# Fixed-wing VTOL drone

**Who needs it and why**
- Survey, farm and site-security operators who need long flights but have no runway.
- Aircraft are ordered singly, so a customer's sensors or small shape changes must not need new tooling.

**What it is**
- A small electric drone that takes off and lands vertically and cruises on a fixed wing.

**Targets**
- Volume: 60 a year
- Take-off mass: 2.5 kg
- Flight: 100 minutes, two of them hovering
- Cruise: at least 14 m/s, controllable to 22 m/s
- Vertical thrust: 1.3 times the weight, even on a run-down battery
- Touchdown: 0.4 m/s down, with as much sideways drift
- Shelter: 1.5 m span, 0.9 m length, 0.35 m height, turning blades included
- Transport: comes apart so that no piece is wider than 0.85 m
- Weather: light rain

**Must fit**
- 22 x 22 mm camera, looking down and ahead
- Vision computer on 48 x 28 mm holes (5 W) and video radio (4 W)
- Existing wireless dock: its funnel centres a round foot of 51 mm. The 46 mm receiving coil must sit within 2 mm of the dock. Full charge in 9 hours.
- 21.6 V nominal battery, as in the operators' field chargers
- Control on 868 MHz, video on 2.4 GHz

**Safety and service**
- An arming control that cuts the motors by itself, at least 120 mm from any blade
- Whatever breaks in a hard landing or blade strike is changed with hand tools

**The maker**
- A small workshop for printed plastics and light metalwork
- No moulds, and no machine that takes a piece near a metre long
- Thinnest printed wall: 0.8 mm; assembly by hand

---

## What the flight asks for

**1. Loads come from the estimated mass, not the target.** The pieces add up to about 2.87 kg, and with cables to 2.96 kg. I size for 2.96 x 9.81 = 29 N and report the excess at the end.

**2. A wing must carry the cruise.** Hover draws about 24 A x 21.6 V = 520 W. A plain multicopter would need 520 W x 100 min = 867 Wh, or 3.6 kg of cells at 240 Wh/kg. On 0.385 m² of lifting surface, 29 N at 16 m/s needs a lift coefficient of only 29 / (157 Pa x 0.385) = 0.48.

## Getting up without a runway

**3. Four fixed lift rotors and one pusher.** A tail-sitter loses because this body, 553 mm long, would stand far above the 0.35 m shelter. Tilting rotors would save the pusher, but put a hinge, a drive and a stop in the path of full thrust. Fixed rotors need only their motor bearings. They stand still in cruise.

**4. No tail.** The nose lies 415 mm ahead of the rotors' centre and the rear discs end 395 mm behind it. That leaves 90 mm of the permitted length, too little for a useful tail. Reflexed sections, washout and two elevons trim the wing instead.

**5. Rotors 500 mm apart across and 560 mm along.** With 229 mm propellers, the front discs clear the body's edge in plan by 2 to 3 mm, so the body stays out of their wash. The centre of gravity lies 92 mm ahead of the rotors' centre, so the front pair carries (280 + 92) / 560 = 66%.
- Front: 9.6 N each in hover, about 17 N available. Torque is about 0.15 N m, against 0.19 rated.
- Rear: 4.9 N each, about 12.4 N available. A shorter stator is enough.

**6. An 11 x 7 inch pusher.** Even if all of the estimated 90 W of cruise power reached its shaft at 6,000 rpm, it would need 90 / 628 = 0.14 N m, against 0.22 rated. Its disc clears the ground by 20 mm.

## A wing that can be printed and taken off

**7. PA12 skins on carbon tubes.** Moulded composite or foam shells would be lighter, but the shop has no moulds. Skins and most ribs are 0.8 mm, the shop's limit. Diagonal ribs brace the wing panels. Seams cut the airframe into printable lengths, and 3 mm pegs hold the skins flush while epoxy sets. A seam has one round hole at most. Other pegs sit in slots, because two prints shrink differently.

**8. Two spars, 12 x 11 and 8 x 7 mm, 730 mm long.** With pitch held at full thrust each side lifts 17 + 8.6 = 25.6 N, centred 92 mm ahead of the rotors' centre. If the spars carried it alone, the main one would take 25.6 x 137 / 85 = 41 N at 250 mm from the centre: 10.3 N m / 50 mm³ = 206 MPa. Idle rear rotors would twist the pair harder. The skins' share and the tubes' strength have to be worked out before release. Each wing slides over the spar ends on sleeves and is held by one screw.

**9. Square carbon booms, 20 mm with 0.5 mm walls.** A square tube keeps the motors upright without keys. The rear rotor puts 12.4 N x 256 mm = 3.2 N m on the rear bolt. The nominal stress stays below 20 MPa, even across the slots for the plugs. Bonded spacers stop the screws from crushing the wall. Each boom is wired on the bench, plugs into the wing root and comes off with two bolts.

**10. One servo for each elevon.** At 25 m/s, 383 Pa x 0.012 m² x 0.037 m x 0.3 gives about 0.05 N m at the hinge. The servo's rated 0.4 N m, through a 16 mm arm and a 20 mm horn, gives at least 0.5. The elevon turns 25° each way on a 2 mm carbon rod in three brass bushes. The rod is bonded at one end only, since nylon grows with heat and carbon hardly does.

## Energy, dock and heat

**11. Twelve 21700 cells, six in series: 21.6 V, 216 Wh, 900 g.** Two minutes of hover take 17 Wh and 98 minutes at 90 W take 147 Wh, together 76% of the pack. The cradle shifts in 4 mm steps to set the balance. With all motors at their limits the aircraft draws 87 A, and the plug bears 90. That is 43.5 A from each cell, which the pack's specification must promise and doesn't yet.

**12. Three legs.** Three always stand firm, and one can carry the coil. The nose leg ends in a 51 mm shoe with the coil 1.3 mm above the dock. A frame in the belly spreads its load. The rear legs clasp the booms.

**13. Sensors and payload in the nose, autopilot in the middle.** Camera and radar stand on four silicone balls. Computer, radio and charger sit on an aluminium tray over a fan, which also runs on the dock. The autopilot's balls put it at about 44 Hz, against the pusher's 100 Hz in cruise.

**14. Two hatches on foam tape,** each held by a tongue and two magnets, so they open without a tool.

## Making

- **Body shells, hatches, wings, elevons, servo covers:** PA12 powder printing, painted. Closed shapes need openings for the powder. Rear bodies stand on the centre seam so that the spar bores come out round. Wing panels stand on the root rib.
- **Nose cap, bands, motor blocks, legs, spinner, brackets, battery tray:** black PA12, printed the same way.
- **Motor lids, payload tray, pusher plate:** laser-cut 6061-T6, 1.21 and 2.28 mm, tumbled and anodised. They take screw loads and heat.
- **Avionics tray, camera window:** laser-cut plywood and acrylic.
- **Propeller nuts:** turned and milled 6061-T6, left-hand where drag would undo a right-hand thread.
- **Pushrods:** stainless wire, threaded M2 at both ends.
- **Power board:** four layers of heavy copper.
- **Bought:** tubes, motors, propellers, servos, controllers, battery, connectors, sensors, magnets, screws.

## Assembly and service

1. Bond the five body shells and the spars; fit inserts and magnets.
2. Screw on the nose leg. Load the electronics through the hatches and open nose, then fit the nose cap.
3. Bond on the bands. Plug in and bolt on the wired booms, then their legs.
4. Bond the wing panels, hang the elevons and fit the servos.
5. Set the sleeves on waxed spars and bond the wings over them there, so that each wing fits and still draws off.
6. Fit the pusher, then battery and hatches. Check all directions before fitting propellers.

Power and signal leads run through rib windows to sockets under the wing roots. Loops inside each boom let its plugs draw out. Servo leads join at a plug in the wing root. Two hoses link the pitot probe to its sensor.

## Check against the brief

- **Volume, 60 a year:** not shown yet. No piece made in the shop needs a mould, but the printing and bonding hours for five aircraft a month have to be worked out.
- **Mass, 2.5 kg:** missed, at about 2.96 kg. Skins are already at the thinnest wall; this is the price of working without moulds. Question to the buyer: may it fly at this mass? If not, 0.46 kg must come out of shells and pack, at the cost of tooling or flight time.
- **100 minutes:** calculated at 76% of the pack; cruise power to be tested.
- **Cruise and control:** sized for 16 m/s, and elevons for 25 m/s; to be tested.
- **Thrust 1.3 times the weight:** about 1.75 with pitch held, just under 1.5 on a sagged pack; both estimates to be tested. If thrust follows the voltage squared, 1.3 needs 21.6 x √(1.3 / 1.75) = 18.6 V; if a run-down pack sags further, landing must begin earlier.
- **Touchdown:** sized for 0.5 m/s, about 160 N on the nose leg; to be tested. Landing on the shoe's rim is its hardest case. The rear legs' load on the booms has yet to be calculated.
- **Shelter:** met; 1.33 m, 0.81 m, and 0.30 m with a pusher blade upright.
- **Transport:** met; 730 mm over the spars.
- **Light rain:** to be tested. The tape sheds rain, not a jet, and cooling openings stay open.
- **Camera, computer, radio:** mounts met, with the camera looking down and 17° ahead; the estimated 25 K rise is to be tested.
- **Dock:** shoe and coil gap met. Charging takes 10 Ah / (1.5 - 0.15 A) = 7.4 hours; the slow end of the charge is to be tested.
- **21.6 V and radio bands:** met.
- **Arming control:** met; about 140 mm from the nearest disc in plan, and it opens the motor switch directly.
- **Hand-tool repair:** met for booms, motors, propellers and legs. The nose leg needs the pack out and the coil's lead freed first, and the cradle out too when it is set forward, over the rear screws. Missed for a cracked belly, since its shell is bonded in. Before release, the belly under the pack must become a piece of its own, with its frame, screwed to the body. That joint has to be worked out for more than the nose leg's 160 N, so that in a harder landing the belly breaks before the body does, and will add some mass. The model doesn't have this change yet: its belly shell is still bonded in, with no screwed joint. Also missed for a broken wing: one screw frees it, but the new one must be bonded to sleeves on this aircraft's spars. Spare wings need a jig that sets spars and sleeves alike.

Other trade-offs: the elevons have no mass balance, the barometer reads cabin pressure (its error with speed must be measured and corrected before release), and the pack mustn't go further aft than its cradle allows, because each step aft takes away some stability. Unbalanced elevons can flutter and bring the aircraft down: before release, test them in steps up to 25 m/s over empty ground. If they flutter, hang weights on arms that swing clear below the wing, since an elevon's nose reaches only 2.2 mm ahead of its hinge.

design.py (build123d, millimetres) builds the pieces and their assembly, and ends with product, the parts list, where each made piece names the folder of its shop programs. Its other words: joins: how the copies of a body hold; cables: drawn only; order: each copy with the way it comes from, and how far; show: about six seconds of the product at work; yearly: how many are made in a year; spec: the ratings, loads, sizes and flows of such a product; balances: it walks, flies, swims or balances. Part 1 of 4:

FILE: design.py
"""Tailless 4 + 1 VTOL drone: a blended wing of printed nylon shells on carbon spars, two booms with
four lift rotors, a pusher and two elevons. x runs along the span (+x is its left), y aft, z up.
The shells are cut from one skin and share its origin, under the middle of the rotors.
Heights count from there; the legs hold it RISE above the floor."""

import math
from functools import cache

from build123d import *


# ---- Skin
CHORD_Z = 60
ROOT_X, PANEL_X, MID_X, TIP_X = 232, 270, 461, 585  # seams along the span
NOSE_Y, FRONT_Y, REAR_Y = -352, -226, -110  # seams across the body
# Rows: station, leading edge, trailing edge, crest, height, depth, half the trailing edge's thickness,
# washout (the trailing edge's rise over the leading edge), solid length at the trailing edge
HALF_BODY = [
    (0, -415, 138, -180, 69, 44, 23, 0, 1.6),
    (30, -407, 138, -180, 67, 43, 21, 0, 1.6),
    (55, -388, 136, -178, 61, 41, 14, 0, 1.6),
    (80, -353, 129, -166, 51, 36, 5, 0, 2),
    (100, -306, 119, -146, 43, 30, 1.5, 0, 3.5),
    (120, -261, 111, -122, 35, 23, 0.5, 0, 6),
    (140, -227, 106, -102, 29, 17, 0.5, 0, 7),
    (165, -199, 103, -87, 25, 13, 0.5, 0, 7),
    (200, -171, 103, -78, 22.5, 10.5, 0.5, 0, 7),
    (ROOT_X, -153, 106, -74, 22, 10, 0.5, 0, 7),
]
BODY = [(-row[0], *row[1:]) for row in HALF_BODY[:0:-1]] + HALF_BODY
WING = [HALF_BODY[-1], (TIP_X, 5, 220, 70, 17.5, 8, 0.5, 8, 7)]
TIP = [  # stations along the bend
    (0, *WING[1][1:]),
    (26, 14, 230, 79, 14.5, 7, 0.5, 6, 7),
    (52, 32, 239, 94, 10.5, 5.5, 0.5, 3, 7),
    (80, 67, 248, 121, 6.5, 4, 0.5, 0, 7),
    (100, 110, 252, 155, 4.5, 3, 0.5, 0, 7),
    (112, 160, 251, 192, 3, 2.5, 0.5, 0, 7),
    (118, 206, 243, 222, 1.5, 1.5, 0.5, 0, 7),
]
TIP_R, TIP_CANT, WINGLET_S, WINGLET_ROOM_S = 78, 80, 58, 109
WASHOUT_PIVOT = 0.7  # share of the chord
SKIN, RIB, RIM, WING_RIM = 0.8, 0.8, 5, 3.5  # walls, ribs, and what the ribs' windows leave
TIP_NOSE, TIP_TAIL = 3, 11  # solid at the tip's leading and trailing edges
GAP, SLIDE, LEAD_IN = 0.3, 0.25, 0.3  # play between printed pieces, and where one slides or turns; chamfer at the mouth of a bore
PEG_D, PEG_L = 3, 4  # pegs that locate the bonded seams
PEG_FLOAT = 0.8  # each way, in a slot: two prints shrink unlike, so a seam has one round hole at most
FRONT_PEGS = [(133, FRONT_Y, 62.5)]
REAR_PEGS = [(76, REAR_Y, 64), (222, REAR_Y, 64)]
KEEL_PEGS = {"middle": [(0, -185, 22)], "rear": [(0, 8, 26), (0, 80, 88)]}
PANEL_PEGS, TIP_PEGS = [(MID_X, -22, 60)], [(TIP_X, 26, 58.5), (TIP_X, 140, 63.5)]
WINGLET_PEGS = [(0, 68, 1), (0, 150, 2)]
NOSE_SEAM = (0.5, 0.3, 20)  # width, depth and length of the short seam on the nose cap's crown
SCOOP_R, SCOOP_DEPTH, SCOOP_L = 16, 2.5, 20  # the hollow in the tail's top edge, ahead of the pusher

# ---- Hatches: the left half of each outline, from the front
FRONT_HATCH = [(0, -306), (24, -301), (43, -287), (55, -264), (63, -229), (68, -185), (67, -150), (57, -134), (33, -127), (0, -126)]
REAR_HATCH = [(0, -89), (30, -88.5), (51, -87), (64, -80), (68.5, -65), (67, -43), (63, -19), (52, 16), (31, 38), (0, 47)]
LEDGE, LEDGE_T, HOOK_DEPTH, HOOK_W, NAIL_NOTCH = 6, 1.2, 3.55, 12, (16, 2.4)
LEDGE_LIP, REAR_LIP_Y = 9, -30  # depth under the roof, and where it ends in the rear opening
GASKET, SQUEEZE, GASKET_W, GASKET_INSET = 1.4, 0.6, 2, 2
FRONT_HATCH_RIBS, REAR_HATCH_RIBS = (-278, -255, -225, -185, -150), (15, -15, -47)  # y, from the tongue's end
HATCH_RIB_H, HATCH_RIB_END, HATCH_RIB_CLEAR, SPINE_H = 10, 4, 2.5, 6  # depth at middle and ends, room to the ledge, the spine's depth
FRONT_MAGNET, REAR_MAGNET = (58.5, -162), (58, -60)  # 100 mm or more from the compass
MAGNET_D, MAGNET_H, MAGNET_DEPTH = 6, 3, 4.2  # two pairs hold 20 N, against 4.5 N of foam and suction
MAGNET_ROOT = 9  # a seat runs outward at its full width, through the ledge's lip
MAGNET_FLARE = 30  # of the pockets that guide the hatch down; steeper than the roof's 20 degrees of splay

# ---- Spars and ribs
SPARS = {"main": (-40, 65, 12, 11), "rear": (45, 63, 8, 7)}  # y, z, outside, bore
SPAR_X = 365
SLEEVES = {"main": (13, 12.1, 152), "rear": (9, 8.1, 312)}  # outside, bore, length
SLEEVE_FLOAT = 0.5  # each way along y: the sleeves are bonded while they sit on the spars, and the rear one finds its own place
BODY_RIBS = {76: [(-105, -51), (-29, 36), (54, 112)], 154: [(-105, -51), (-29, 36)], ROOT_X: [(-105, -51), (-29, 36)]}
INNER_RIBS = [((272, -134), (335, 94)), ((335, -106), (272, 74)), ((405, -75), (459, 134)), ((459, -51), (405, 117))]
OUTER_RIBS = [((463, -49), (583, 174)), ((583, 4), (463, 136))]
LOCK = (280, -16, 57)  # the wing's lock screw meets the band's tongue
TONGUE_W, TONGUE_H = 10, 7
WING_PLUG, PLUG_SIZE, WING_SOCKET_L, WING_PLUG_L = (PANEL_X, 8, 64), (11, 6), 9, 6

# ---- Booms and lift rotors
BOOM_X, BOOM_Z, BOOM, BOOM_R = 250, 35, 20, 1.5
BOOM_WALL = 0.5  # two plies: 14 MPa under full thrust, and every screw bears on a bonded spacer
ROTOR_Y, BOOM_SHORT = 280, 12
BOOM_END, BOOM_TOP, BOOM_BOTTOM = ROTOR_Y - BOOM_SHORT, BOOM_Z + BOOM / 2, BOOM_Z - BOOM / 2
SOCKET, SOCKET_WALL, CRADLE = BOOM + 0.4, 1.4, 52
BOLT_YS, BOLT_Z = (-122, 24), 60
GROMMET_YS, GROMMET, GROMMET_WALL = (-90, -66), (20, 10), 1  # oval, so that a boom's plug passes
SERVICE_LOOP = 45  # each lead doubles back this far inside the boom, and draws out by 80
BAY, BAY_Y, BOOM_SOCKET_Z = (19, 58), -78, 70  # the boom's two plugs lie in the band's underside
CROSS_BOLT, CROSS_Z = 44, 32  # from the rotor's axis; height
SPACER_D, SPACER_HOLE = 5, 5.1  # through the boom at each screw, so that none can crush it
BLOCK, LOBE, LOBE_R, BLOCK_Z, BLOCK_H, BLOCK_WALL, LID = 52, 21.5, 7.5, 38, 17, 1, 1.21
BOSS_D, BLOCK_WEB, LEAD_WAY = 8, 1.2, 16  # the lid's bosses, the web across the boom's end, and the way for its plug
LIFT_CONTROLLER, LIFT_CONTROLLER_Y = (28, 13, 2.6), 4
PHASE_WINDOW, PHASE_WINDOW_X, PHASE_LOOP_X = (10, 15), 17.5, -18  # the motor's plug passes the lid, and its leads loop round the tray
MOTOR_Z = BLOCK_Z + BLOCK_H
LID_Z = MOTOR_Z - LID
BELL_D, STATOR_D, SHAFT_D, THREAD_D = 36, 28, 4, 5
# Motor bases: four M3 on a 19 circle, and four M3 on the 19 x 25 cross
LIFT_MOTOR = dict(high=25, stack=8, base=27, circles=(19, 19), stud=13)
FRONT_MOTOR = dict(LIFT_MOTOR, stack=10)  # the front pair carries two thirds of the weight
PUSH_MOTOR = dict(high=35, stack=14, base=32, circles=(19, 25), stud=16)
# Blade rows: share of the radius, chord, thickness
LIFT_PROP = dict(diameter=229, pitch=114, hub=7, rake=3,
                 blade=[(0.035, 8, 5), (0.11, 10, 3.8), (0.22, 16, 3), (0.35, 21, 2.7), (0.5, 23, 2.4), (0.65, 22, 2), (0.8, 19, 1.7),
                        (0.92, 15, 1.3), (1, 7, 0.9)])
PUSH_PROP = dict(diameter=279, pitch=178, hub=10, rake=0,
                 blade=[(0.035, 8, 6), (0.11, 13, 4.6), (0.22, 23, 3.6), (0.35, 30, 3.2), (0.5, 28, 2.8), (0.65, 24, 2.3), (0.8, 19, 1.8),
                        (0.92, 13, 1.3), (1, 7, 0.9)])
ROTORS = {"front left": (1, -1, 39), "front right": (-1, -1, -32), "rear left": (1, 1, -36), "rear right": (-1, 1, 35)}  # side, end, angle of the blades
NUT_D, NUT_FLANGE, NUT_AF, NUT_HEX, NUT_TOP_D = 12, 3.2, 10, 8.5, 9
NUT_THREAD, NUT_DRILL, PITCH = 9, 10.4, 0.8  # the stud stands 6 proud, and the tap's lead takes 2.4
MARK_Z, MARK_W, MARK_DEPTH = 1.4, 0.5, 0.4  # the groove that tells a left-hand nut

# ---- Legs, under the wing and the belly
RISE = 100  # the pusher's disc clears the ground by 20
FOOT_D, FOOT_H, FOOT_PLATE, LEG_WALL = 12, 8, 1.5, 0.9
# Rows: height, middle, chord, thickness, fullness (2 is an ellipse). Each leg flares at its root to the width of what holds it.
LEG_Y = 60  # far enough behind the boom's rear bolt for a plug to turn over between its spacer and the leg's standoff
LEG_SCREWS, SADDLE, SADDLE_FLOOR, SADDLE_CHEEK = (-13, 13), (40, 12), 1.2, 1.6  # a saddle round the boom
LEG = [(FOOT_H + FOOT_PLATE - RISE - BOOM_BOTTOM, 12, 16, 9, 2), (-40, 4, 30, 13, 2), (-SADDLE_FLOOR, 0, 38, 22.6, 4)]
NOSE_LEG_Y, SHOE_Y, NOSE_LEG_Z, NOSE_LEG_SEAT, NOSE_LEG_SPIGOT = -245, -215, 16, 20, 8
NOSE_LEG_SCREWS = [(8, NOSE_LEG_Y - 11), (8, NOSE_LEG_Y + 11)]
SHOE_D, SHOE_H, SOLE, COIL_D, COIL_T = 51, 22, 1, 46, 2  # the nose leg's shoe holds the charging coil right over the dock's
SHOE_T, SHOE_HOLE = 2, 5  # the top of its cone, and the way for the coil's lead and the powder
NOSE_LEG = [(SOLE + SHOE_H / 2 - RISE, SHOE_Y, 28, 16, 2), (-30, -233, 32, 16, 2), (NOSE_LEG_Z, NOSE_LEG_Y, 36, 26, 5)]

# ---- Pusher
MOUNT_Y, MOUNT_T, MOUNT_HOLE, MOUNT_HUB, MOUNT_BORE = 141, 2.28, (16, 15), 33, 10
PUSHER_Y, PUSHER_ANGLE = MOUNT_Y + MOUNT_T, 10
OUTLET_D, OUTLET_X, TAIL_BORE = 15, 34, 26  # cooling air leaves at the tail, and the motor's plug goes in there
PUSHER_NUT_H, SPINNER_THREAD = 16, 7
SPINNER_D, SPINNER_H, SPINNER_SKIRT = 36, 20, 8

# ---- Elevons; the hinge's frame has x along the hinge and y aft
HINGE_ROOT, HINGE_TIP, HINGE_Z = (PANEL_X, 80), (TIP_X, 187), 64.6
HINGE = Plane((*HINGE_ROOT, HINGE_Z), x_dir=(TIP_X - PANEL_X, HINGE_TIP[1] - HINGE_ROOT[1], 0), z_dir=(0, 0, 1))
THROW, ELEVON_NOSE, WEB, END_GAP = 25, 2.2, 3.2, 1.2
END_RELIEF = 10  # degrees, of the elevon's ends below its hinge
HINGE_D, HINGE_FROM, HINGE_TO, LUGS, LUG_W = 2, 4, 324, (22, 180, 314), 5
LUG_PLAY = (1.5, SLIDE, 1.5)  # each side: only the middle lug locates the elevon along its hinge
BUSH = (2.5, 2.05, 3)  # outside, bore, length; one in the elevon beside each lug
LINK_X, HORN, HORN_T, ARM, ARM_T, SERVO_Y, SERVO_Z = 88, 20, 3, 16, 2, -105, -6.5
SERVO, SERVO_T, SERVO_SHAFT, SERVO_LUG = 30, 10, 8, 2  # a thin wing servo, 30 x 30 x 10
SERVO_X = LINK_X - ARM_T - 2
SERVO_SCREWS = [(SERVO_X - 8, SERVO_Y + SERVO_SHAFT + 4), (SERVO_X - 8, SERVO_Y + SERVO_SHAFT - SERVO - 4)]
COVER, COVER_RIM, COVER_AT, COVER_SEAT = (44, 52), 1.6, (LINK_X - 16, SERVO_Y - 6), SERVO_Z - 4
ROD_D, ROD_THREAD, ROD_OFF, ROD_SHORT = 2, 10, 3, 9  # M2 at both ends; it stops short of each ball's centre
BALL_D, BALL_L, LINK_L, LINK_HOLE = 4.8, 5, 17, 2.05  # M2 ball links
ROD_L = math.hypot(SERVO_Y, SERVO_Z - ARM + HORN)

# ---- Inside the body
PLY, PILOT, POST_D, PLY_HOLE = 2, 1.7, 5.5, 2.5
INSERT_D, INSERT_L, M3_HOLE, HEAD_HOLE = 4, 4, 3.4, 6.3
CRADLE_T, CRADLE_RAIL, STOP_H, STOP_T = 1.6, 100, 15, 1.6
# The pack: twelve cells fill 70.2 x 129.3 x 43.1, and bus bars, insulation and sleeve the rest; board and fuse lie in a case on top
BATTERY, BATTERY_CASE, BATTERY_Y, BATTERY_Z = (75, 132, 55), (108, 10), -227, 35 + CRADLE_T
BATTERY_SCREWS, TRIM_STEP, TRIM_HOLES = [(43, BATTERY_Y - 35), (43, BATTERY_Y + 35)], 4, 5
# The floor's frame carries the nose leg and the pack: two ribs from the air duct to the rear flange, and three beams across them
FRAME_X, FRAME_Z, FRAME_CAP, FRAME_CAP_X, FRAME_LAP, KNEE = 13, BATTERY_Z - CRADLE_T - 1.5, (5, 1), 62, 18, 14
COIL_LEAD_AT = (-251, 25)  # y and z of the hole for the coil's lead
STRAP_DY, STRAP_W, STRAP_T, STRAP_SLOT = 16, 16, 0.8, 2  # the slots lie between the rows of holes, clear of the way from the pack to the posts
VOLTS, PEAK_AMPS = 21.6, {"front left": 20, "front right": 20, "rear left": 13, "rear right": 13, "pusher": 19}
BOARD, BOARD_R, BOARD_T, BOARD_Y, BOARD_Z = (80, 90), 3, 1.6, -79, 30
BOARD_HOLES, BOARD_HOLE_D, BOARD_RESTS = [(35, 3), (35, 20), (-35, 3), (-35, 20)], 2.7, [(11, BOARD_Y + 41), (37, BOARD_Y - 26)]
INLET, INLET_HOLE = [(0, 1), (0, -13)], 4.4  # minus and plus, for 6 mm2 wire
OUTLETS = {"front left": (22, 12), "front right": (-22, 12), "rear left": (22, 28), "rear right": (-22, 28), "pusher": (0, 28)}
SIGNAL_PLUGS = {"front left": (32, 12), "front right": (-32, 12), "rear left": (32, 28), "rear right": (-32, 28), "pusher": (0, 20)}
HEADERS = {"servo": (25, -39.5), "payload": (-25, -40.3), "autopilot": (0, -40), "signals": (0, 40), "charger": (-33, -15), "switch": (11, 7)}
HEADER_HEIGHTS = {"servo": 8.5, "payload": 7, "autopilot": 6, "signals": 4.5, "charger": 11, "switch": 4}
# Plugs: width, depth, height of the socket, of the plug's grip
XT90, XT30, XT30_SIGNAL, MR30 = (21, 10.5, 18.5, 14), (10.2, 5.2, 11, 8), (14.5, 6, 11, 8), (13.2, 5.4, 11, 8)
XT30_PINS, XT90_PITCH = (5, 1.8), 11  # pitch, hole
ISOLATOR_Y, ISOLATOR_Z, ISOLATOR_SCREW, FLANGE_T = -144, 56, 15.5, 2.5  # the battery's plug, under the front hatch
# Damping balls: hollow, with a neck and a head at each end that button into the two plates
DAMPER_D, DAMPER_H, DAMPER_WALL, DAMPER_NECK, DAMPER_BORE, DAMPER_HEAD = 11, 8, 0.6, 5, 3, (7.5, 1.5)
AVIONICS_Z, AVIONICS_YS, AVIONICS_DAMPERS, STOOL_D = 41, (-31, 38), [(40, -24), (20, 26)], 10
AUTOPILOT, AUTOPILOT_Y, STAND_Y, STAND_H = (29, 44, 14.5), -7, 26, 40
PAYLOAD_Z, PAYLOAD_T, PAYLOAD_YS, PAYLOAD_W, PAYLOAD_SCREW = 50, LID, (-346, -310), 106, (33, -358)
BRACKET_DAMPERS, M2_HOLE = [(21, -361), (21, -387)], 2.2
FAN, FAN_T, FAN_Y, FAN_PITCH, FAN_THROAT = 25, 6, -322, 20, 23.5  # under the payload tray, over a duct from the belly
REST_W, REST_YS, REST_SLOT = 12, (-309, -304), 3.5  # on the duct: takes the payload tray's tongue in a slot
COMPUTER, COMPUTER_Y, COMPUTER_HOLES = (56, 36), -328, (48, 28)
MODULE_X, MODULE_PITCH, RADIO, CHARGER = 42, 28, (20, 34, 6), (20, 36, 5)  # each is screwed to the tray, on thermal paste
NOSE_SCREW, NOSE_LUG_Z, NOSE_WINDOW, SPIGOT = (44, -360.5), 43, 68, 3
CAMERA_Y, CAMERA, CAMERA_DEPTH, CHEEK, PANE_D, PANE_T, PANE_DEPTH = -380, 22, 26, 2, 22, 1, 1.5
FORK, CAMERA_SCREWS, RADAR, RADAR_Y, RADAR_Z = CAMERA + 0.4, (-4, 4), 24, -389, 66
PITOT_D, PITOT_AT, PITOT_Z, PITOT_L, MAST = 4, (46, -300), (10, 30), 45, 9
BARB_D, BARB_L, BARB_PITCH, SENSOR, SENSOR_AT = 2, 7, 4.6, (16, 16, 5), (49, -228)  # for hoses of 3.5 x 1.8
SWITCH_AT, SWITCH_D, SWITCH_L, BEZEL_D, BEZEL_DEPTH = (0, -343), 8, 12, 11, 1.5
RECEIVER_AT, CONTROLLER, SHELF_AT, SHELF_Z = (-32, -5), (20, 36, 5), (53, -67), 26
ANTENNA, LONG_ANTENNA = (8, 40, 0.8), (8, 78, 0.8)  # video on 2.4 GHz, control on 868 MHz
RADIO_ANTENNA, CONTROL_ANTENNA = (100, FRONT_Y - RIB, 66), (-76, REAR_Y - RIB, 66.5)


# ======== The skin ========

BOTTOM = (Align.CENTER, Align.CENTER, Align.MIN)
TOP = (Align.CENTER, Align.CENTER, Align.MAX)
CUT, CLIP = Mode.SUBTRACT, Mode.INTERSECT


def block(x=(-700, 700), y=(-500, 500), z=(-50, 200)):
    return Solid.make_box(x[1] - x[0], y[1] - y[0], z[1] - z[0], Plane((x[0], y[0], z[0])))


def pin(d, start, way):
    """A cylinder from start along the vector way."""
    return Solid.make_cylinder(d / 2, Vector(way).length, Plane(start, z_dir=way))


def bore(d, mouth, way):
    """A hole from its mouth along the vector way, with a lead-in."""
    r, depth = d / 2, Vector(way).length
    outline = Wire.make_polygon([(0, 0, -0.2), (r + LEAD_IN + 0.2, 0, -0.2), (r, 0, LEAD_IN), (r, 0, depth), (0, 0, depth)])
    return Plane(mouth, z_dir=way) * Solid.revolve(Face(outline), 360, Axis.Z)


def both(*points):
    """The points, and their twins on the right side."""
    return [(side * x, *rest) for x, *rest in points for side in (1, -1)]


def through(rows, s):
    """The row at station s, on curves that pass through the given rows and never overshoot them."""
    def slope(i, c):
        near = rows[max(i - 1, 0):i + 2]
        rates = [(b[c] - a[c]) / (b[0] - a[0]) for a, b in zip(near, near[1:])]
        return 2 * rates[0] * rates[-1] / (rates[0] + rates[-1]) if rates[0] * rates[-1] > 0 else 0

    k = max(i for i in range(len(rows) - 1) if i == 0 or rows[i][0] <= s)
    a, b = rows[k], rows[k + 1]
    h = b[0] - a[0]
    t = (s - a[0]) / h
    return [(1 + 2 * t) * (1 - t) ** 2 * a[c] + t * (1 - t) ** 2 * h * slope(k, c) + t * t * (3 - 2 * t) * b[c] + t * t * (t - 1) * h * slope(k + 1, c)
            for c in range(1, len(a))]


def ordinate(row, y, side):
    """The aerofoil's upper (1) or lower (-1) side: an ellipse up to the crest, a cubic behind it.
    The underside stays full and then rises, which gives a tailless wing the reflex that trims it"""
    nose, tail, crest, height, depth, edge, washout, _ = row
    peak = height if side > 0 else depth
    if y < crest:
        z = peak * math.sqrt(max(1 - ((crest - y) / (crest - nose)) ** 2, 0))
    else:
        v = (y - crest) / (tail - crest)
        z = peak - (peak - edge) * (1.5 * v ** 2 - 0.5 * v ** 3 if side > 0 else v ** 3)
    return side * z + washout * ((y - nose) / (tail - nose) - WASHOUT_PIVOT)


def skin_z(x, y, side):
    return CHORD_Z + ordinate(through(BODY if abs(x) <= ROOT_X else WING, x), y, side)


def on_skin(x, y, side):
    """The plane that touches the skin there, with z outward."""
    normal = Vector(skin_z(x - 0.5, y, side) - skin_z(x + 0.5, y, side), skin_z(x, y - 0.5, side) - skin_z(x, y + 0.5, side), 1) * side
    return Plane((x, y, skin_z(x, y, side)), x_dir=(normal.Z, 0, -normal.X), z_dir=normal)


def section(rows, s, wall=0):
    """The aerofoil at station s, in the YZ plane; with wall, the room inside it."""
    def spot(station, t):
        row = through(rows, station)
        y = row[0] + (row[1] - row[0]) * (1 - math.cos(t * math.pi / 2))
        return Vector(0, y, ordinate(row, y, 1 if t > 0 else -1))

    nose, tail, *_, solid = through(rows, s)
    last = math.acos(solid / (tail - nose)) * 2 / math.pi if wall else 1
    points = []
    for t in (last * k / 16 for k in range(-16, 17)):
        point = spot(s, t)
        if wall:
            along = (spot(s, t + 0.002) - spot(s, t - 0.002)).normalized()
            inward = Vector(0, along.Z, -along.Y)
            point += inward * wall * math.hypot(1, (spot(s + 0.5, t) - spot(s - 0.5, t)).dot(inward))
        points.append(point)
    return Wire([Edge.make_spline(points, parameters=list(range(33))), Edge.make_line(points[-1], points[0])])


@cache
def hull(wall=0):
    return Solid.make_loft([Pos(x, 0, CHORD_Z) * section(BODY, x, wall) for x in range(-238, 239, 14)])


@cache
def wing(wall=0):
    return Solid.make_loft([Pos(x, 0, CHORD_Z) * section(WING, x, wall) for x in (ROOT_X - 6, TIP_X + 6)], ruled=True)


def on_bend(s):
    """The frame at station s of the wing tip, which curls up on an arc and ends straight."""
    angle = min(s / TIP_R, math.radians(TIP_CANT))
    return Pos(TIP_X, 0, CHORD_Z + TIP_R) * Rot(0, -math.degrees(angle), 0) * Pos(s - angle * TIP_R, 0, -TIP_R)


def tip_room(s):
    def inner(y, side):
        z = lambda ds, dy: ordinate(through(TIP, s + ds), y + dy, side)
        return Vector(0, y, z(0, 0) - side * SKIN * math.hypot(1, z(0.5, 0) - z(-0.5, 0), z(0, 0.5) - z(0, -0.5)))

    (nose, tail, *_), sweep = through(TIP, s), through(TIP, s + 0.5)[0] - through(TIP, s - 0.5)[0]
    first, last = nose + TIP_NOSE * math.hypot(1, sweep), tail - TIP_TAIL
    ys = [first + (last - first) * (k / 10) ** 2 for k in range(11)]
    upper, lower = ([inner(y, side) for y in ys] for side in (1, -1))
    return Wire([Edge.make_spline(upper, parameters=list(range(11))), Edge.make_line(upper[-1], lower[-1]),
                 Edge.make_spline(lower[::-1], parameters=list(range(11))), Edge.make_line(lower[0], upper[0])])


def tip_loft(start, end, inside=False):
    stations = [start + (end - start) * math.sin(k * math.pi / 30) / math.sin(0.4 * math.pi) for k in range(13)]
    return Solid.make_loft([on_bend(s) * (tip_room(s) if inside else section(TIP, s)) for s in stations])


def window(a, b, rim):
    """An upright window between the plan points a and b, which keeps rim from the skin and has round ends."""
    a, b = Vector(a), Vector(b)
    way = (b - a).normalized()
    bulge = [min(0.3 * (skin_z(p.X, p.Y, 1) - skin_z(p.X, p.Y, -1) - 2 * rim), 6) for p in (a, b)]
    start, end = a + way * bulge[0], b - way * bulge[1]
    plan = [start + (end - start) * (k / 10) for k in range(11)]
    upper, lower = ([Vector(p.X, p.Y, skin_z(p.X, p.Y, side) - side * rim) for p in plan] for side in (1, -1))
    return Wire([Edge.make_spline(upper), Edge.make_three_point_arc(upper[-1], (b.X, b.Y, (upper[-1].Z + lower[-1].Z) / 2), lower[-1]),
                 Edge.make_spline(lower[::-1]), Edge.make_three_point_arc(lower[0], (a.X, a.Y, (upper[0].Z + lower[0].Z) / 2), upper[0])])


def rib(a, b, spans, thick=RIB, rim=RIM):
    """An upright plate from a to b, with a window over each span: in y, or in x where it runs straight across."""
    a, b = Vector(a), Vector(b)
    along = (lambda v: (v - a.X) / (b.X - a.X)) if a.Y == b.Y else (lambda v: (v - a.Y) / (b.Y - a.Y))
    up, across = Vector(0, 0, 140), (b - a).cross(Vector(0, 0, 1)).normalized() * thick
    plate = Face(Wire.make_polygon([a, b, b + up, a + up]), [window(a + (b - a) * along(u), a + (b - a) * along(v), rim) for u, v in spans])
    return Solid.extrude(plate, across).translate(across * -0.5)


def wing_rib(a, b, thick=RIB):
    """A wing rib, with its windows before, between and behind the spars."""
    first, last = a[1] + 14, b[1] - 14
    stops = [first, *(y + side * (d / 2 + 4) for y, _, d, _ in SPARS.values() if first - 10 < y < last + 10 for side in (-1, 1)), last]
    return rib(a, b, [(u, v) for u, v in zip(stops[::2], stops[1::2]) if v - u > 18], thick, WING_RIM)


def seam_rib(x):
    """The two ribs that meet at a seam of the wing, as one plate."""
    nose, tail, *_ = through(WING, x)
    return rib((x, nose - 2), (x, tail + 2), {PANEL_X: [(-124, -51)], MID_X: [(-14, 36), (54, 128)], TIP_X: [(54, 132)]}[x], 2 * RIB, WING_RIM)


def pegs(points, way):
    """Pegs with a pointed lead-in that stand out of a seam's face."""
    way = Vector(way)
    return [pin(PEG_D, Vector(p) - way * 0.5,
                way * (PEG_L - 0.5)).fuse(Solid.make_cone(PEG_D / 2, PEG_D / 2 - 0.6, 1, Plane(Vector(p) + way * (PEG_L - 1), z_dir=way)))
            for p in points]


def peg_slot(point, way, along):
    """It holds a peg closely across, and lets it float along."""
    with BuildPart() as slot:
        with BuildSketch(Plane(Vector(point) - Vector(way), x_dir=along, z_dir=way)):
            SlotCenterToCenter(2 * PEG_FLOAT, PEG_D + GAP)
        extrude(amount=PEG_L + 1.5)
    return slot.part


def peg_holes(points, way):
    """A round hole for a seam's first peg, and for each of the others a slot that points at it."""
    datum, *others = map(Vector, points)
    return [pin(PEG_D + GAP, datum - Vector(way), Vector(way) * (PEG_L + 1.5)), *(peg_slot(p, way, p - datum) for p in others)]


def posts(points, top, d=POST_D):
    return [pin(d, (x, y, 0), (0, 0, top)) for x, y in points]


def pilots(points, top, depth=6):
    return [bore(PILOT, (x, y, top), (0, 0, -depth)) for x, y in points]


def spar_seats(x0, x1, diameters, shape=pin):
    return [shape(d, (x0, y, z), (x1 - x0, 0, 0)) for (y, z, *_), d in zip(SPARS.values(), diameters) if d]


SPAR_HOLES = [spar[2] + GAP for spar in SPARS.values()]
SLEEVE_HOLES = [sleeve[0] + GAP for sleeve in SLEEVES.values()]


def hatch_prism(half, inset):
    """The hatch's outline, inset, as an upright prism through the roof."""
    edge = Edge.make_spline([Vector(x, y, 88) for x, y in half], tangents=[(1, 0, 0), (-1, 0, 0)], scale=False)
    left = [edge.position_at(k / 22) + Vector(0, 0, inset).cross(edge.tangent_at(k / 22)) for k in range(23)]
    side = Edge.make_spline(left, tangents=[(1, 0, 0), (-1, 0, 0)], scale=False)
    return Solid.extrude(Face(Wire([side, side.mirror(Plane.YZ)])), (0, 0, 50))


@cache
def roof():
    return hull(SKIN).intersect(block((-75, 75), (-315, 56), (75, 140))).solids()[0]


def under_roof(depth):
    """All that lies deeper than this below the inside of the roof."""
    return roof().translate((0, 0, -depth))


def ledge(half):
    return hatch_prism(half, -1).cut(under_roof(GASKET + LEDGE_T))


def ledge_lip(half):
    """The ledge's inner edge, turned down so that the magnets' seats don't lift"""
    return hatch_prism(half, LEDGE - RIB).cut(under_roof(LEDGE_LIP))


def hatchway(half):
    return [hatch_prism(half, 0).cut(under_roof(GASKET)), hatch_prism(half, LEDGE)]


def magnet_seats(spots):
    """On the ledge: the bosses, and what is cut from them: a funnel for the hatch's boss, and the magnet's seat."""
    frames = [on_skin(x, y, 1) for x, y in spots]
    top, floor, deep = SKIN + GASKET + 0.4, MAGNET_D / 2 + 1.6, MAGNET_DEPTH - 1.5
    funnel = Solid.make_cone(floor, floor + deep * math.tan(math.radians(MAGNET_FLARE)), deep, Plane.XY.offset(-MAGNET_DEPTH))
    with BuildPart() as boss:
        with BuildSketch(Plane.XY.offset(-top)):
            Circle((MAGNET_D + 7) / 2)
            Rectangle(MAGNET_ROOT, MAGNET_D + 7, align=(Align.MIN, Align.CENTER))
        extrude(amount=top - MAGNET_DEPTH - MAGNET_H - 1)
    return ([f * boss.part for f in frames],
            [f * cut for f in frames for cut in (funnel, pin(MAGNET_D + 0.1, (0, 0, -2), (0, 0, 2 - MAGNET_DEPTH - MAGNET_H)))])


def strut_section(z, y, chord, thick, full):
    def point(angle):
        across, along = math.cos(angle), math.sin(angle)
        reach = (abs(across) ** full + abs(along) ** full) ** (-1 / full) / 2
        return Vector(across * reach * thick, y + along * reach * chord, z)

    points = [point(k * math.pi / 12) for k in range(-6, 7)]
    half = Edge.make_spline(points, tangents=[(points[1].X, 0, 0), (-points[1].X, 0, 0)], parameters=list(range(13)), scale=False)
    return Wire([half, half.mirror(Plane.YZ)])


def strut(rows, wall=0):
    """A streamlined leg through its rows; with wall, the room inside it."""
    heights = [rows[0][0] + (rows[-1][0] - rows[0][0]) * k / 8 for k in range(9)]
    return Solid.make_loft([strut_section(z, y, chord - 2 * wall, thick - 2 * wall, full) for z in heights for y, chord, thick, full in [through(rows, z)]])


def mirrored(shape):
    return shape.mirror(Plane.YZ)


# ======== Body ========

PANE, SWITCH = on_skin(0, CAMERA_Y, -1), on_skin(*SWITCH_AT, -1).offset(-BEZEL_DEPTH)
BOARD_SCREWS = [(x, BOARD_Y + y) for x, y in BOARD_HOLES]


def nose_window(inset):
    return window((inset - NOSE_WINDOW, NOSE_Y), (NOSE_WINDOW - inset, NOSE_Y), RIM + inset)


def front_flange():
    """A bulkhead under the pack, with a knee at each bilge. Its two uprights tie it to the roof, and carry the radio's antennas"""
    inner, outer = RADIO_ANTENNA[0] - 5, RADIO_ANTENNA[0] + 5
    half = [(outer, 0), (outer, FRAME_Z + KNEE), (inner, FRAME_Z + KNEE), (FRAME_CAP_X - 8, FRAME_Z)]
    outline = Wire.make_polygon([(x, FRONT_Y - RIB, z) for x, z in half + [(-x, z) for x, z in half[::-1]]])
    return [rib((-150, FRONT_Y), (150, FRONT_Y), [(-126, -outer), (-inner, inner), (outer, 126)], 2 * RIB), Solid.extrude(Face(outline), (0, 2 * RIB, 0))]


def frame_cap(x, y):
    """The strip along the top of a rib or beam, which keeps it from buckling"""
    return block(sorted(x), sorted(y), (FRAME_Z - FRAME_CAP[1], FRAME_Z))


def frame_beam(y, way):
    """A beam from bilge to bilge under two of the battery tray's posts; its cap looks this way along y"""
    return [block((-120, 120), (y - RIB / 2, y + RIB / 2), (0, FRAME_Z)),
            frame_cap((-FRAME_CAP_X, FRAME_CAP_X), (y - way * RIB / 2, y + way * (FRAME_CAP[0] - RIB / 2)))]


def frame_rib(x, ys):
    """A rib along the belly, with its inner face at x"""
    side = math.copysign(1, x)
    return [block(sorted((x, x + side * RIB)), ys, (0, FRAME_Z)), frame_cap((x, x + side * FRAME_CAP[0]), ys)]


def frame_tongue(play=0):
    """The middle body's rib runs on through the bulkhead and is bonded along the front body's, so that the seam is a lap"""
    x = FRAME_X + RIB + 0.15
    return block((x - min(play, 0.15), x + 2 * RIB + play), (FRONT_Y - FRAME_LAP, FRONT_Y + FRAME_LAP),
                 (NOSE_LEG_SEAT + 1 - play, FRAME_Z - FRAME_CAP[1] - GAP + play))


def rear_flange():
    return rib((-80, REAR_Y), (240, REAR_Y), [(-71, 71), (81, 216)], 2 * RIB)


def keel():
    """The flanges of the centre seam: along the belly, round the tail, and between the hatches."""
    plate = rib((0, -260), (0, 140), [(-250, 133)], 2 * RIB).cut(block(y=(-300, REAR_Y - 10), z=(70, 200)), block(y=(REAR_Y + 15, 52), z=(70, 200)))
    return [*plate.solids(), *(pin(9, (-RIB, y, z), (2 * RIB, 0, 0)) for spots in KEEL_PEGS.values() for _, y, z in spots)]


def nose_seam(wall=0):
    """The short groove on the nose cap's crown; with wall, the bead that backs it."""
    width, depth, length = NOSE_SEAM
    crown = [Vector(0, y, skin_z(0, y, 1) - depth - wall) for y in (NOSE_Y + 1, NOSE_Y - length / 2, NOSE_Y - length - wall)]
    rim = [crown[-1], crown[-1] + (0, 0, 4), crown[0] + (0, 0, 4), crown[0]]
    outline = Wire([Edge.make_three_point_arc(*crown), *(Edge.make_line(a, b) for a, b in zip(rim, rim[1:]))])
    return Solid.extrude(Face(outline), (width + 2 * wall, 0, 0)).translate((-width / 2 - wall, 0, 0))


def make_nose_cap():
    with BuildPart() as room:
        add(hull(SKIN))
        add(block(y=(-500, NOSE_Y - RIB)), mode=CLIP)
        add([*posts(both(NOSE_SCREW), NOSE_LUG_Z - SLIDE, 9), PANE * pin(PANE_D + 4, (0, 0, 2), (0, 0, -4.7)), nose_seam(1)], mode=CUT)
    with BuildPart() as cap:
        add(hull())
        add(block(y=(-500, NOSE_Y)), mode=CLIP)
        add(room.part, mode=CUT)
        add([Solid.extrude(Face(nose_window(0)), (0, -4, 0)).translate((0, 2, 0)), nose_seam()], mode=CUT)
        with Locations(*[(x, y, NOSE_LUG_Z - 2.5) for x, y in both(NOSE_SCREW)]):  # two screws from below
            Cylinder(HEAD_HOLE / 2, 10, align=TOP, mode=CUT)
            Cylinder(M3_HOLE / 2, 6, mode=CUT)
        with Locations(PANE.offset(-PANE_DEPTH)):  # the camera's window under the chin
            Cylinder(PANE_D / 2 + 0.1, 5, align=BOTTOM, mode=CUT)
            Cylinder(PANE_D / 2 - 2, 6, mode=CUT)
    return cap.part


def make_camera_window():
    with BuildPart() as pane:
        Cylinder(PANE_D / 2, PANE_T, align=BOTTOM)
    return pane.part


def pitot_seat(size, top):
    with BuildPart() as seat:
        with BuildSketch(), Locations(PITOT_AT):
            SlotOverall(MAST + size, PITOT_D + size, rotation=90)
        extrude(amount=top)
    return seat.part


def air_duct():
    """From the belly's grille up to the fan. The heads of the fan's screws slide in through two notches"""
    top = PAYLOAD_Z - FAN_T - 0.4
    with BuildPart() as duct:
        with BuildSketch(), Locations((0, FAN_Y)):
            Rectangle(2 * (FRAME_X + RIB), FAN + 2 * RIB)
            Rectangle(2 * FRAME_X, FAN, mode=CUT)
        extrude(amount=top)
        with Locations((0, FAN_Y - FAN / 2, top)), GridLocations(FAN_PITCH, 0, 2, 1):
            Box(5, 4, 3.4, mode=CUT)
        add(block((-REST_W / 2, REST_W / 2), REST_YS, (top - 5, PAYLOAD_Z + PAYLOAD_T + 1.8)))
    return duct.part


def make_front_body():
    feet, beam_y = both(BATTERY_SCREWS[0]), BATTERY_SCREWS[0][1]
    lug_x = [(PAYLOAD_SCREW[0] - 4, NOSE_SCREW[0] + 5), (-NOSE_SCREW[0] - 5, 4 - PAYLOAD_SCREW[0])]
    frame = [*frame_beam(beam_y, -1), frame_cap((-FRAME_CAP_X, FRAME_CAP_X), (FRONT_Y, FRONT_Y - 4)),
             *(part for side in (1, -1) for part in frame_rib(side * FRAME_X, (FAN_Y + FAN / 2, FRONT_Y))),
             block((-FRAME_X, FRAME_X), (beam_y, FRONT_Y), (0, NOSE_LEG_SEAT))]
    with BuildPart() as room:
        add(hull(SKIN))
        add(block(y=(NOSE_Y + 1.2, FRONT_Y + 3)), mode=CLIP)
        add([*front_flange(), ledge(FRONT_HATCH), *posts(feet, BATTERY_Z - CRADLE_T), *frame, air_duct(), pitot_seat(2.2, PITOT_Z[1] + 1),
             *(block(x, (NOSE_Y, NOSE_Y + 3), (0, PAYLOAD_Z)) for x in lug_x), SWITCH * pin(BEZEL_D + 3, (0, 0, -2), (0, 0, 6))], mode=CUT)
    with BuildPart() as body:
        add(hull())
        add(block(y=(NOSE_Y, FRONT_Y)), mode=CLIP)
        add(room.part, mode=CUT)
        add(Solid.extrude(Face(strut_section(*NOSE_LEG[-1])), (0, 0, NOSE_LEG_SEAT - NOSE_LEG_Z - 0.6)))  # the nose leg's pad
        add(Solid.extrude(Face(nose_window(GAP)), (0, -SPIGOT, 0)))
        add([Solid.extrude(Face(nose_window(GAP + 0.9)), (0, SPIGOT + 2.5, 0)).translate((0, -SPIGOT - 1, 0)), *hatchway(FRONT_HATCH)], mode=CUT)
        add([block(x, (NOSE_SCREW[1] - 4.5, NOSE_Y + 2), (NOSE_LUG_Z, PAYLOAD_Z)) for x in lug_x])
        with BuildSketch(Plane.XY.offset(10)), Locations((0, FAN_Y)), GridLocations(6, 0, 4, 1):  # the cooling air's grille
            SlotOverall(FAN - 3, 4.2, rotation=90)
        extrude(amount=22, mode=CUT)
        with Locations(SWITCH):  # the arming switch: under the chin, reached from ahead, 140 from the nearest blade
            Cylinder(BEZEL_D / 2 + 0.2, 5, align=BOTTOM, mode=CUT)
            Cylinder(SWITCH_D / 2 + 0.1, 6, mode=CUT)
        add([*pilots(feet, BATTERY_Z - CRADLE_T), *pilots(both(PAYLOAD_SCREW), PAYLOAD_Z, 8),
             block((-REST_W, REST_W), (REST_YS[0] - 1, REST_YS[0] + REST_SLOT + GAP), (PAYLOAD_Z, PAYLOAD_Z + PAYLOAD_T + GAP)),
             frame_tongue(GAP), mirrored(frame_tongue(GAP)), pin(5, (1 - FRAME_X, *COIL_LEAD_AT), (-3, 0, 0)),
             *(bore(INSERT_D, (x, y, NOSE_LUG_Z), (0, 0, 6)) for x, y in both(NOSE_SCREW)),
             bore(NOSE_LEG_SPIGOT + GAP, (0, NOSE_LEG_Y, NOSE_LEG_Z), (0, 0, 6)), *posts(both(*NOSE_LEG_SCREWS), NOSE_LEG_SEAT + 1, M3_HOLE),
             pitot_seat(0.2, PITOT_Z[1])], mode=CUT)
        add([peg_slot(p, (0, -1, 0), (1, 0, 0)) for p in both(*FRONT_PEGS)], mode=CUT)  # the frame's two tongues centre this seam
        add(pitot_seat(-1.4, PITOT_Z[1] + 2), mode=CUT)
    return body.part


def isolator_post():
    """One of the two posts under the battery's socket, with the web that carries the floor's rib on to the rear flange"""
    with BuildPart() as post:
        add(posts([(ISOLATOR_SCREW, ISOLATOR_Y)], ISOLATOR_Z))
        with BuildSketch(Plane.YZ.offset(FRAME_X)):
            Polygon((ISOLATOR_Y, 0), (REAR_Y, 0), (REAR_Y, 21), (ISOLATOR_Y + 17, 27), (ISOLATOR_Y, 46), align=None)
        extrude(amount=RIB)
        add(block((-1, 46), (ISOLATOR_Y - 0.5, ISOLATOR_Y + 0.5), (0, 22.5)))
    return post.part


@cache
def middle_half():
    bosses, pockets = magnet_seats([FRONT_MAGNET])
    with BuildPart() as room:
        add(hull(SKIN))
        add(block((-3, ROOT_X - RIB), (FRONT_Y - 3, REAR_Y + 3)), mode=CLIP)
        add([*front_flange(), rear_flange(), *keel(), ledge(FRONT_HATCH), *posts(BATTERY_SCREWS[1:], BATTERY_Z - CRADLE_T), isolator_post(),
             *frame_beam(BATTERY_SCREWS[1][1], 1), *frame_rib(FRAME_X, (FRONT_Y, ISOLATOR_Y)),
             block((FRAME_X, FRAME_X + 3 * RIB), (FRONT_Y, FRONT_Y + FRAME_LAP), (NOSE_LEG_SEAT + 1, FRAME_Z))], mode=CUT)
        add(ledge_lip(FRONT_HATCH), mode=CUT)
    with BuildPart() as body:
        add(hull())
        add(block((0, ROOT_X), (FRONT_Y, REAR_Y)), mode=CLIP)
        add(room.part, mode=CUT)
        add(hatchway(FRONT_HATCH), mode=CUT)
        tongue = frame_tongue()
        add([*bosses, *pegs(FRONT_PEGS, (0, -1, 0)), *pegs(REAR_PEGS, (0, 1, 0)), tongue.chamfer(0.5, None, tongue.faces().sort_by(Axis.Y)[0].edges())])
        add([*pockets, *pilots(BATTERY_SCREWS[1:], BATTERY_Z - CRADLE_T), *pilots([(ISOLATOR_SCREW, ISOLATOR_Y)], ISOLATOR_Z, 8)], mode=CUT)
    return body.part


def damper_stool(x, y):
    """Stands on the floor; a damping ball buttons into its top, and the powder leaves at both sides"""
    top = AVIONICS_Z - DAMPER_H
    with BuildPart() as stool:
        with Locations((x, y)):
            Cylinder(STOOL_D / 2, top, align=BOTTOM)
            Cylinder(STOOL_D / 2 - RIB, top - PAYLOAD_T, align=BOTTOM, mode=CUT)
            Box(2 * STOOL_D, 4, top - PAYLOAD_T - 1, align=BOTTOM, mode=CUT)
            Hole(DAMPER_NECK / 2)
    return stool.part


def tail_scoop(wall=0):
    """The hollow in the tail's top edge, which runs out ahead; with wall, the skin under it."""
    tail = HALF_BODY[0][2]
    deepest, end = Vector(0, tail, skin_z(0, tail, 1) - SCOOP_DEPTH), Vector(0, tail - SCOOP_L, skin_z(0, tail - SCOOP_L, 1))
    way = (end - deepest).normalized()
    return pin(2 * (SCOOP_R + wall), deepest - way * 6 + way.cross(Vector(1, 0, 0)) * SCOOP_R, way * 2 * SCOOP_L)

@cache
def rear_half():
    bosses, pockets = magnet_seats([REAR_MAGNET])
    mount = [(MOUNT_HOLE[0], MOUNT_Y, CHORD_Z + side * MOUNT_HOLE[1]) for side in (1, -1)]
    studs = [pin(8, p, (0, -9, 0)) for p in mount]
    with BuildPart() as room:
        add(hull(SKIN))
        add(block((-3, ROOT_X + 3), (REAR_Y - 3, 500)), mode=CLIP)
        add([rear_flange(), *keel(), ledge(REAR_HATCH),
             *(rib((x, REAR_Y), (x, 140), spans, 2 * RIB if x == ROOT_X else RIB) for x, spans in BODY_RIBS.items()),
             *(seat for x in BODY_RIBS for seat in spar_seats(x - 4, x + 0.2, [d + 2 for d in SPAR_HOLES])),
             *posts(BOARD_SCREWS[:2], BOARD_Z), *posts(BOARD_RESTS, BOARD_Z, 4), *(damper_stool(*p) for p in AVIONICS_DAMPERS), tail_scoop(1)], mode=CUT)
        add(ledge_lip(REAR_HATCH).cut(block(y=(REAR_LIP_Y, 500))), mode=CUT)
    with BuildPart() as body:
        add(hull())
        add(block((0, ROOT_X), (REAR_Y, 500)), mode=CLIP)
        add(room.part, mode=CUT)
        add(hatchway(REAR_HATCH), mode=CUT)
        add([*bosses, *studs])
        add([*pockets, *spar_seats(ROOT_X, 1, SPAR_HOLES, bore), *pilots(BOARD_SCREWS[:2], BOARD_Z), tail_scoop(),
             *(bore(INSERT_D, p, (0, -6, 0)) for p in mount),
             pin(TAIL_BORE, (0, MOUNT_Y, CHORD_Z), (0, -14, 0)), pin(OUTLET_D, (OUTLET_X, MOUNT_Y, CHORD_Z), (0, -14, 0))], mode=CUT)
    return body.part


def left_half(half, spots):
    with BuildPart() as body:
        add(half)
        add(peg_holes(spots, (1, 0, 0)), mode=CUT)
    return body.part


def right_half(half, spots):
    with BuildPart() as body:
        add(mirrored(half))
        add(pegs(spots, (1, 0, 0)))
    return body.part


def make_middle_body_left():
    return left_half(middle_half(), KEEL_PEGS["middle"])


def make_middle_body_right():
    return right_half(middle_half(), KEEL_PEGS["middle"])


def controller_shelf():
    """A shallow tray on two ribs for the pusher's controller, beside the power board and under the rear hatch"""
    (x, y), (width, length, _) = SHELF_AT, CONTROLLER
    with BuildPart() as shelf:
        with Locations((x, y, SHELF_Z - RIB)):
            Box(width + 2.2, length + 2.2, RIB + 1.5, align=BOTTOM)
        with Locations((x, y, SHELF_Z)):
            Box(width + 0.6, length + 0.6, 2, align=BOTTOM, mode=CUT)
        for rib_x in (x - 7, x + 7):
            with BuildSketch(Plane.YZ.offset(rib_x)):
                Polygon(*((y + dy, skin_z(rib_x, y + dy, -1) + SKIN / 2) for dy in (-16, 0, 16)), (y + 16, SHELF_Z - 0.4), (y - 16, SHELF_Z - 0.4), align=None)
            extrude(amount=0.5, both=True)
    return shelf.part


def make_rear_body_left():
    with BuildPart() as body:
        add(left_half(rear_half(), KEEL_PEGS["rear"]))
        add(peg_holes(REAR_PEGS, (0, 1, 0)), mode=CUT)
        add(controller_shelf())
    return body.part


def make_rear_body_right():
    with BuildPart() as body:
        add(right_half(rear_half(), KEEL_PEGS["rear"]))
        add([peg_slot((-x, y, z), (0, 1, 0), (1, 0, 0)) for x, y, z in REAR_PEGS], mode=CUT)  # the seam's round hole is in the left half
    return body.part


def hatch_ends(half, inward):
    """The y of the tongue's end and of the other; inward is the way along y from the first to the second."""
    return (half[0][1], half[-1][1])[::inward]


def hatch_ribs(half, rib_ys, tongue_y):
    """Arches from ledge to ledge that hold the hatch's flanks down on the foam, and a spine that ties the first two to the tongue"""
    with BuildPart() as ribs:
        for y in rib_ys:
            x = through([point[::-1] for point in half], y)[0] - LEDGE - HATCH_RIB_CLEAR
            z = skin_z(x, y, 1) - HATCH_RIB_END
            with BuildSketch(Plane.XZ.offset(-y)):
                with BuildLine():
                    ThreePointArc((-x, z), (0, skin_z(0, y, 1) - HATCH_RIB_H), (x, z))
                    Polyline((x, z), (x, 140), (-x, 140), (-x, z))
                make_face()
            extrude(amount=RIB / 2, both=True)
        add(block((-RIB / 2, RIB / 2), sorted((tongue_y, rib_ys[1])), (88, 140)).cut(under_roof(SPINE_H)))
    return ribs.part


def hatch(half, inward, magnet, rib_ys):
    """A flush lid: a tongue hooks under the ledge at one end, and two magnets hold the other."""
    hooked, free = hatch_ends(half, inward)
    frames = [on_skin(x, y, 1) for x, y in both(magnet)]
    with BuildPart() as room:
        add(roof())
        add(hatch_ribs(half, rib_ys, hooked + inward * (LEDGE + 3.5)), mode=CUT)
        add([f * pin(MAGNET_D + 2.6, (0, 0, 1), (0, 0, -1 - MAGNET_DEPTH)) for f in frames], mode=CUT)
    with BuildPart() as lid:
        add(hull())
        add(hatch_prism(half, GAP + 0.1), mode=CLIP)
        add(room.part, mode=CUT)
        with Locations(*[f.offset(-MAGNET_DEPTH) for f in frames]):
            Cylinder(MAGNET_D / 2 + 0.05, MAGNET_H, align=BOTTOM, mode=CUT)
        with BuildSketch(Plane.XY.offset(100)), Locations((0, free - inward * (GAP + 0.1))):  # for a fingernail
            SlotOverall(*NAIL_NOTCH)
        extrude(amount=40, mode=CUT)
        tongue, top = on_skin(0, hooked + inward * (LEDGE + 2), 1), -HOOK_DEPTH
        with BuildSketch(Plane(tongue.origin, x_dir=tongue.y_dir * inward, z_dir=tongue.x_dir * inward)):
            Polygon((0, -0.55), (0, top), (-3.6, top), (-5, top - 0.7), (-5, top - 1.6), (2.5, top - 1.6), (2.5, -0.55), align=None)
        extrude(amount=HOOK_W / 2, both=True)
    return lid.part


def make_front_hatch():
    return hatch(FRONT_HATCH, 1, FRONT_MAGNET, FRONT_HATCH_RIBS)


def make_rear_hatch():
    return hatch(REAR_HATCH, -1, REAR_MAGNET, REAR_HATCH_RIBS)


def gasket(half):
    """Foam tape on the ledge, at its free thickness"""
    with BuildPart() as tape:
        add(hatch_prism(half, GASKET_INSET))
        add(hatch_prism(half, GASKET_INSET + GASKET_W), mode=CUT)
        add(under_roof(-SQUEEZE), mode=CLIP)
        add(under_roof(GASKET), mode=CUT)
    return tape.part


def make_front_gasket():
    return gasket(FRONT_HATCH)


def make_rear_gasket():
    return gasket(REAR_HATCH)


# ======== Wings ========

def plug_seat(start, length, wall=0.1):
    (_, y, z), (w, h) = WING_PLUG, PLUG_SIZE
    return block((start, start + length), (y - w / 2 - wall, y + w / 2 + wall), (z - h / 2 - wall, z + h / 2 + wall))


def boom_socket_seat(y):
    """Two walls from the roof hold a boom's socket mouth down, against a shoulder; its lead leaves inboard"""
    width, depth = XT30_SIGNAL[0] + 0.2, XT30_SIGNAL[1] + 0.2
    with BuildPart() as seat:
        with Locations((BOOM_X, y, BOOM_SOCKET_Z - 6)):
            Box(width + 2 * RIB, depth + 2 * RIB, 30, align=BOTTOM)
            Box(width, depth, 6, align=BOTTOM, mode=CUT)
        with Locations((BOOM_X - width / 2, y, BOOM_SOCKET_Z)):
            Box(4, depth - 1, 7, align=TOP, mode=CUT)
        with Locations((BOOM_X, y, BOOM_SOCKET_Z + 1)):
            Box(width + 4, depth, 30, align=BOTTOM, mode=CUT)
    return seat.part


def rear_sleeve_seat(x0, x1):
    """A slotted bore with a lead-in."""
    with BuildPart() as seat:
        with BuildSketch(Plane.YZ.offset(x0 - 0.2)), Locations(SPARS["rear"][:2]):
            SlotCenterToCenter(2 * SLEEVE_FLOAT, SLEEVE_HOLES[1] + 2 * LEAD_IN + 0.4)
        extrude(amount=LEAD_IN + 0.4, taper=45)
        with BuildSketch(Plane.YZ.offset(x0)), Locations(SPARS["rear"][:2]):
            SlotCenterToCenter(2 * SLEEVE_FLOAT, SLEEVE_HOLES[1])
        extrude(amount=x1 - x0)
    return seat.part


def lock_tongue(start, play=0):
    x, y, z = LOCK
    return block((start, x + 5 + play), (y - TONGUE_W / 2 - play, y + TONGUE_W / 2 + play), (z - play, z + TONGUE_H + play))


@cache
def make_band_left():
    """Joint rib and boom saddle in one: it sits on both spars, and the boom is bolted into its channel."""
    half = SOCKET / 2
    channel = (BOOM_X - half, BOOM_X + half)
    with BuildPart() as webs:  # they carry the bolts' posts to both ribs, and let the powder by
        add([block((ROOT_X, PANEL_X), (y - 0.6, y + 0.6)) for y in BOLT_YS])
        add([pin(6, (BOOM_X + dx, BOLT_YS[0] - 2, CHORD_Z + 3), (0, 4, 0)) for dx in (-11, 11)], mode=CUT)
    with BuildPart() as room:
        add(wing(SKIN))
        add(block((ROOT_X - 3, PANEL_X + 3)), mode=CLIP)
        add(webs.part, mode=CUT)
        add([rib((ROOT_X, -160), (ROOT_X, 120), BODY_RIBS[ROOT_X], 2.4), rib((PANEL_X, -160), (PANEL_X, 130), [(-108, -51)], 2.4, WING_RIM),
             *spar_seats(ROOT_X, PANEL_X, [d + 2 for d in SPAR_HOLES]), *posts([(BOOM_X, y) for y in BOLT_YS], 100, 8.5),
             plug_seat(PANEL_X - WING_SOCKET_L - 1, WING_SOCKET_L + 1, 0.9), lock_tongue(PANEL_X - 4), *map(boom_socket_seat, GROMMET_YS)], mode=CUT)
    front, rear = BOLT_YS[0] - 6, BOLT_YS[1] + 6
    with BuildPart() as band:
        with BuildSketch(Plane.YZ.offset(BOOM_X)):  # the saddle: two cheeks, and a pad at each bolt
            Polygon((front, 58), (front, BOOM_TOP - 2), (front + 8, BOOM_TOP - 6), (rear - 8, BOOM_TOP - 6), (rear, BOOM_TOP - 2),
                    (rear, 58), align=None)
        extrude(amount=half + 1, both=True)
        add([block(channel, z=(0, BOOM_TOP)), block(channel, (front + 11, rear - 11))], mode=CUT)
        add(wing().intersect(block((ROOT_X, PANEL_X))))
        add(room.part, mode=CUT)
        tongue = lock_tongue(PANEL_X - 1)
        add(tongue.chamfer(1, None, tongue.faces().sort_by(Axis.X)[-1].edges()))
        with Locations(*[(BOOM_X, y, BOLT_Z) for y in BOLT_YS]):
            Cylinder(HEAD_HOLE / 2, 30, align=BOTTOM, mode=CUT)
            Cylinder(M3_HOLE / 2, 40, mode=CUT)
        add([*spar_seats(ROOT_X, PANEL_X + 1, SPAR_HOLES, bore), bore(INSERT_D, LOCK, (0, 0, TONGUE_H)),
             plug_seat(PANEL_X - WING_SOCKET_L, WING_SOCKET_L + 1), plug_seat(PANEL_X - WING_SOCKET_L - 2, 3, -0.9)], mode=CUT)
        with BuildSketch(Plane.XY.offset(BOOM_TOP)), Locations((BOOM_X, BAY_Y)):  # the plugs' bay, which the boom covers
            RectangleRounded(*BAY, 4)
        extrude(amount=12, mode=CUT)
    return band.part


def make_band_right():
    return mirrored(make_band_left())


def cover_prism(play, top=SERVO_Z):
    """The servo cover's outline, through the wing's underside."""
    with BuildPart() as prism:
        with BuildSketch(HINGE.offset(top)), Locations(COVER_AT):
            RectangleRounded(COVER[0] + 2 * play, COVER[1] + 2 * play, 5 + play)
        extrude(amount=-20)
    return prism.part


def hinge_lug(x):
    with BuildPart() as lug:
        with BuildSketch(HINGE * Plane.YZ.offset(x)):
            Circle(2.1)
            Polygon((0, 2.1), (-WEB - 0.5, 2.1), (-WEB - 0.5, -4.6), (0, -2.1), align=None)
            Circle((HINGE_D + SLIDE) / 2, mode=CUT)
        extrude(amount=LUG_W / 2, both=True)
    return lug.part


def panel(x0, x1, solids, lugs):
    """A length of wing ahead of the hinge, closed by a rear web and braced by diagonal ribs."""
    with BuildPart() as room:
        add(wing(SKIN))
        add(block((x0 - 3, x1 + 3)), mode=CLIP)
        split(bisect_by=Plane(HINGE * Plane.XZ.offset(WEB + SKIN)))
        add([seam_rib(x0), seam_rib(x1), *solids], mode=CUT)
    with BuildPart() as shell:
        add(wing())
        add(block((x0, x1)), mode=CLIP)
        split(bisect_by=Plane(HINGE * Plane.XZ.offset(WEB)))
        add(room.part, mode=CUT)
        add([hinge_lug(x) for x in lugs])
    return shell.part


def servo_bridge():
    """A web over the servo that ties its two posts to both skins and both sleeves"""
    x, reach = SERVO_SCREWS[0][0], COVER[1] / 2 + 1
    with BuildPart() as web:
        with BuildSketch(HINGE * Plane.YZ.offset(x)), Locations((COVER_AT[1], 0)):
            Rectangle(116, 60)
            with Locations((0, SERVO_Z + SERVO_T / 2 + 0.5)):
                Rectangle(2 * reach, 40, align=(Align.CENTER, Align.MAX), mode=CUT)
        extrude(amount=0.5, both=True)
    return web.part


@cache
def make_inner_wing_left():
    collars = [SLEEVE_HOLES[0] + 1.8, SLEEVE_HOLES[1] + 1.8 + 2 * SLEEVE_FLOAT]
    lock_x, lock_y, lock_z = LOCK
    solids = [*(wing_rib(*sorted(ends, key=lambda p: p[1])) for ends in INNER_RIBS), servo_bridge(), cover_prism(COVER_RIM, COVER_SEAT + 0.5),
              plug_seat(PANEL_X, WING_PLUG_L + 1, 0.9),
              *spar_seats(PANEL_X, PANEL_X + 8, collars), *spar_seats(MID_X - 5, MID_X, (0, collars[1])),
              *posts([(lock_x, lock_y)], lock_z - SLIDE, 9),
              *(HINGE * pin(POST_D, (x, y, SERVO_Z + SERVO_LUG / 2), (0, 0, 30)) for x, y in SERVO_SCREWS)]
    with BuildPart() as shell:
        add(panel(PANEL_X, MID_X, solids, LUGS[:2]))
        add([*spar_seats(PANEL_X, PANEL_X + SLEEVES["main"][2] + 0.5, (SLEEVE_HOLES[0], 0), bore),
             rear_sleeve_seat(PANEL_X, MID_X + 1), plug_seat(PANEL_X - 1, WING_PLUG_L + 1), plug_seat(PANEL_X, WING_PLUG_L + 2, -0.9),
             lock_tongue(PANEL_X - 1, SLIDE), cover_prism(0),
             *(HINGE * bore(PILOT, (x, y, SERVO_Z + SERVO_LUG / 2), (0, 0, 7)) for x, y in SERVO_SCREWS)], mode=CUT)
        with Locations((lock_x, lock_y, lock_z - 2.5)):
            Cylinder(HEAD_HOLE / 2, 10, align=TOP, mode=CUT)
            Cylinder(M3_HOLE / 2, 6, mode=CUT)
        add(pegs(PANEL_PEGS, (1, 0, 0)))
    return shell.part


def make_inner_wing_right():
    return mirrored(make_inner_wing_left())
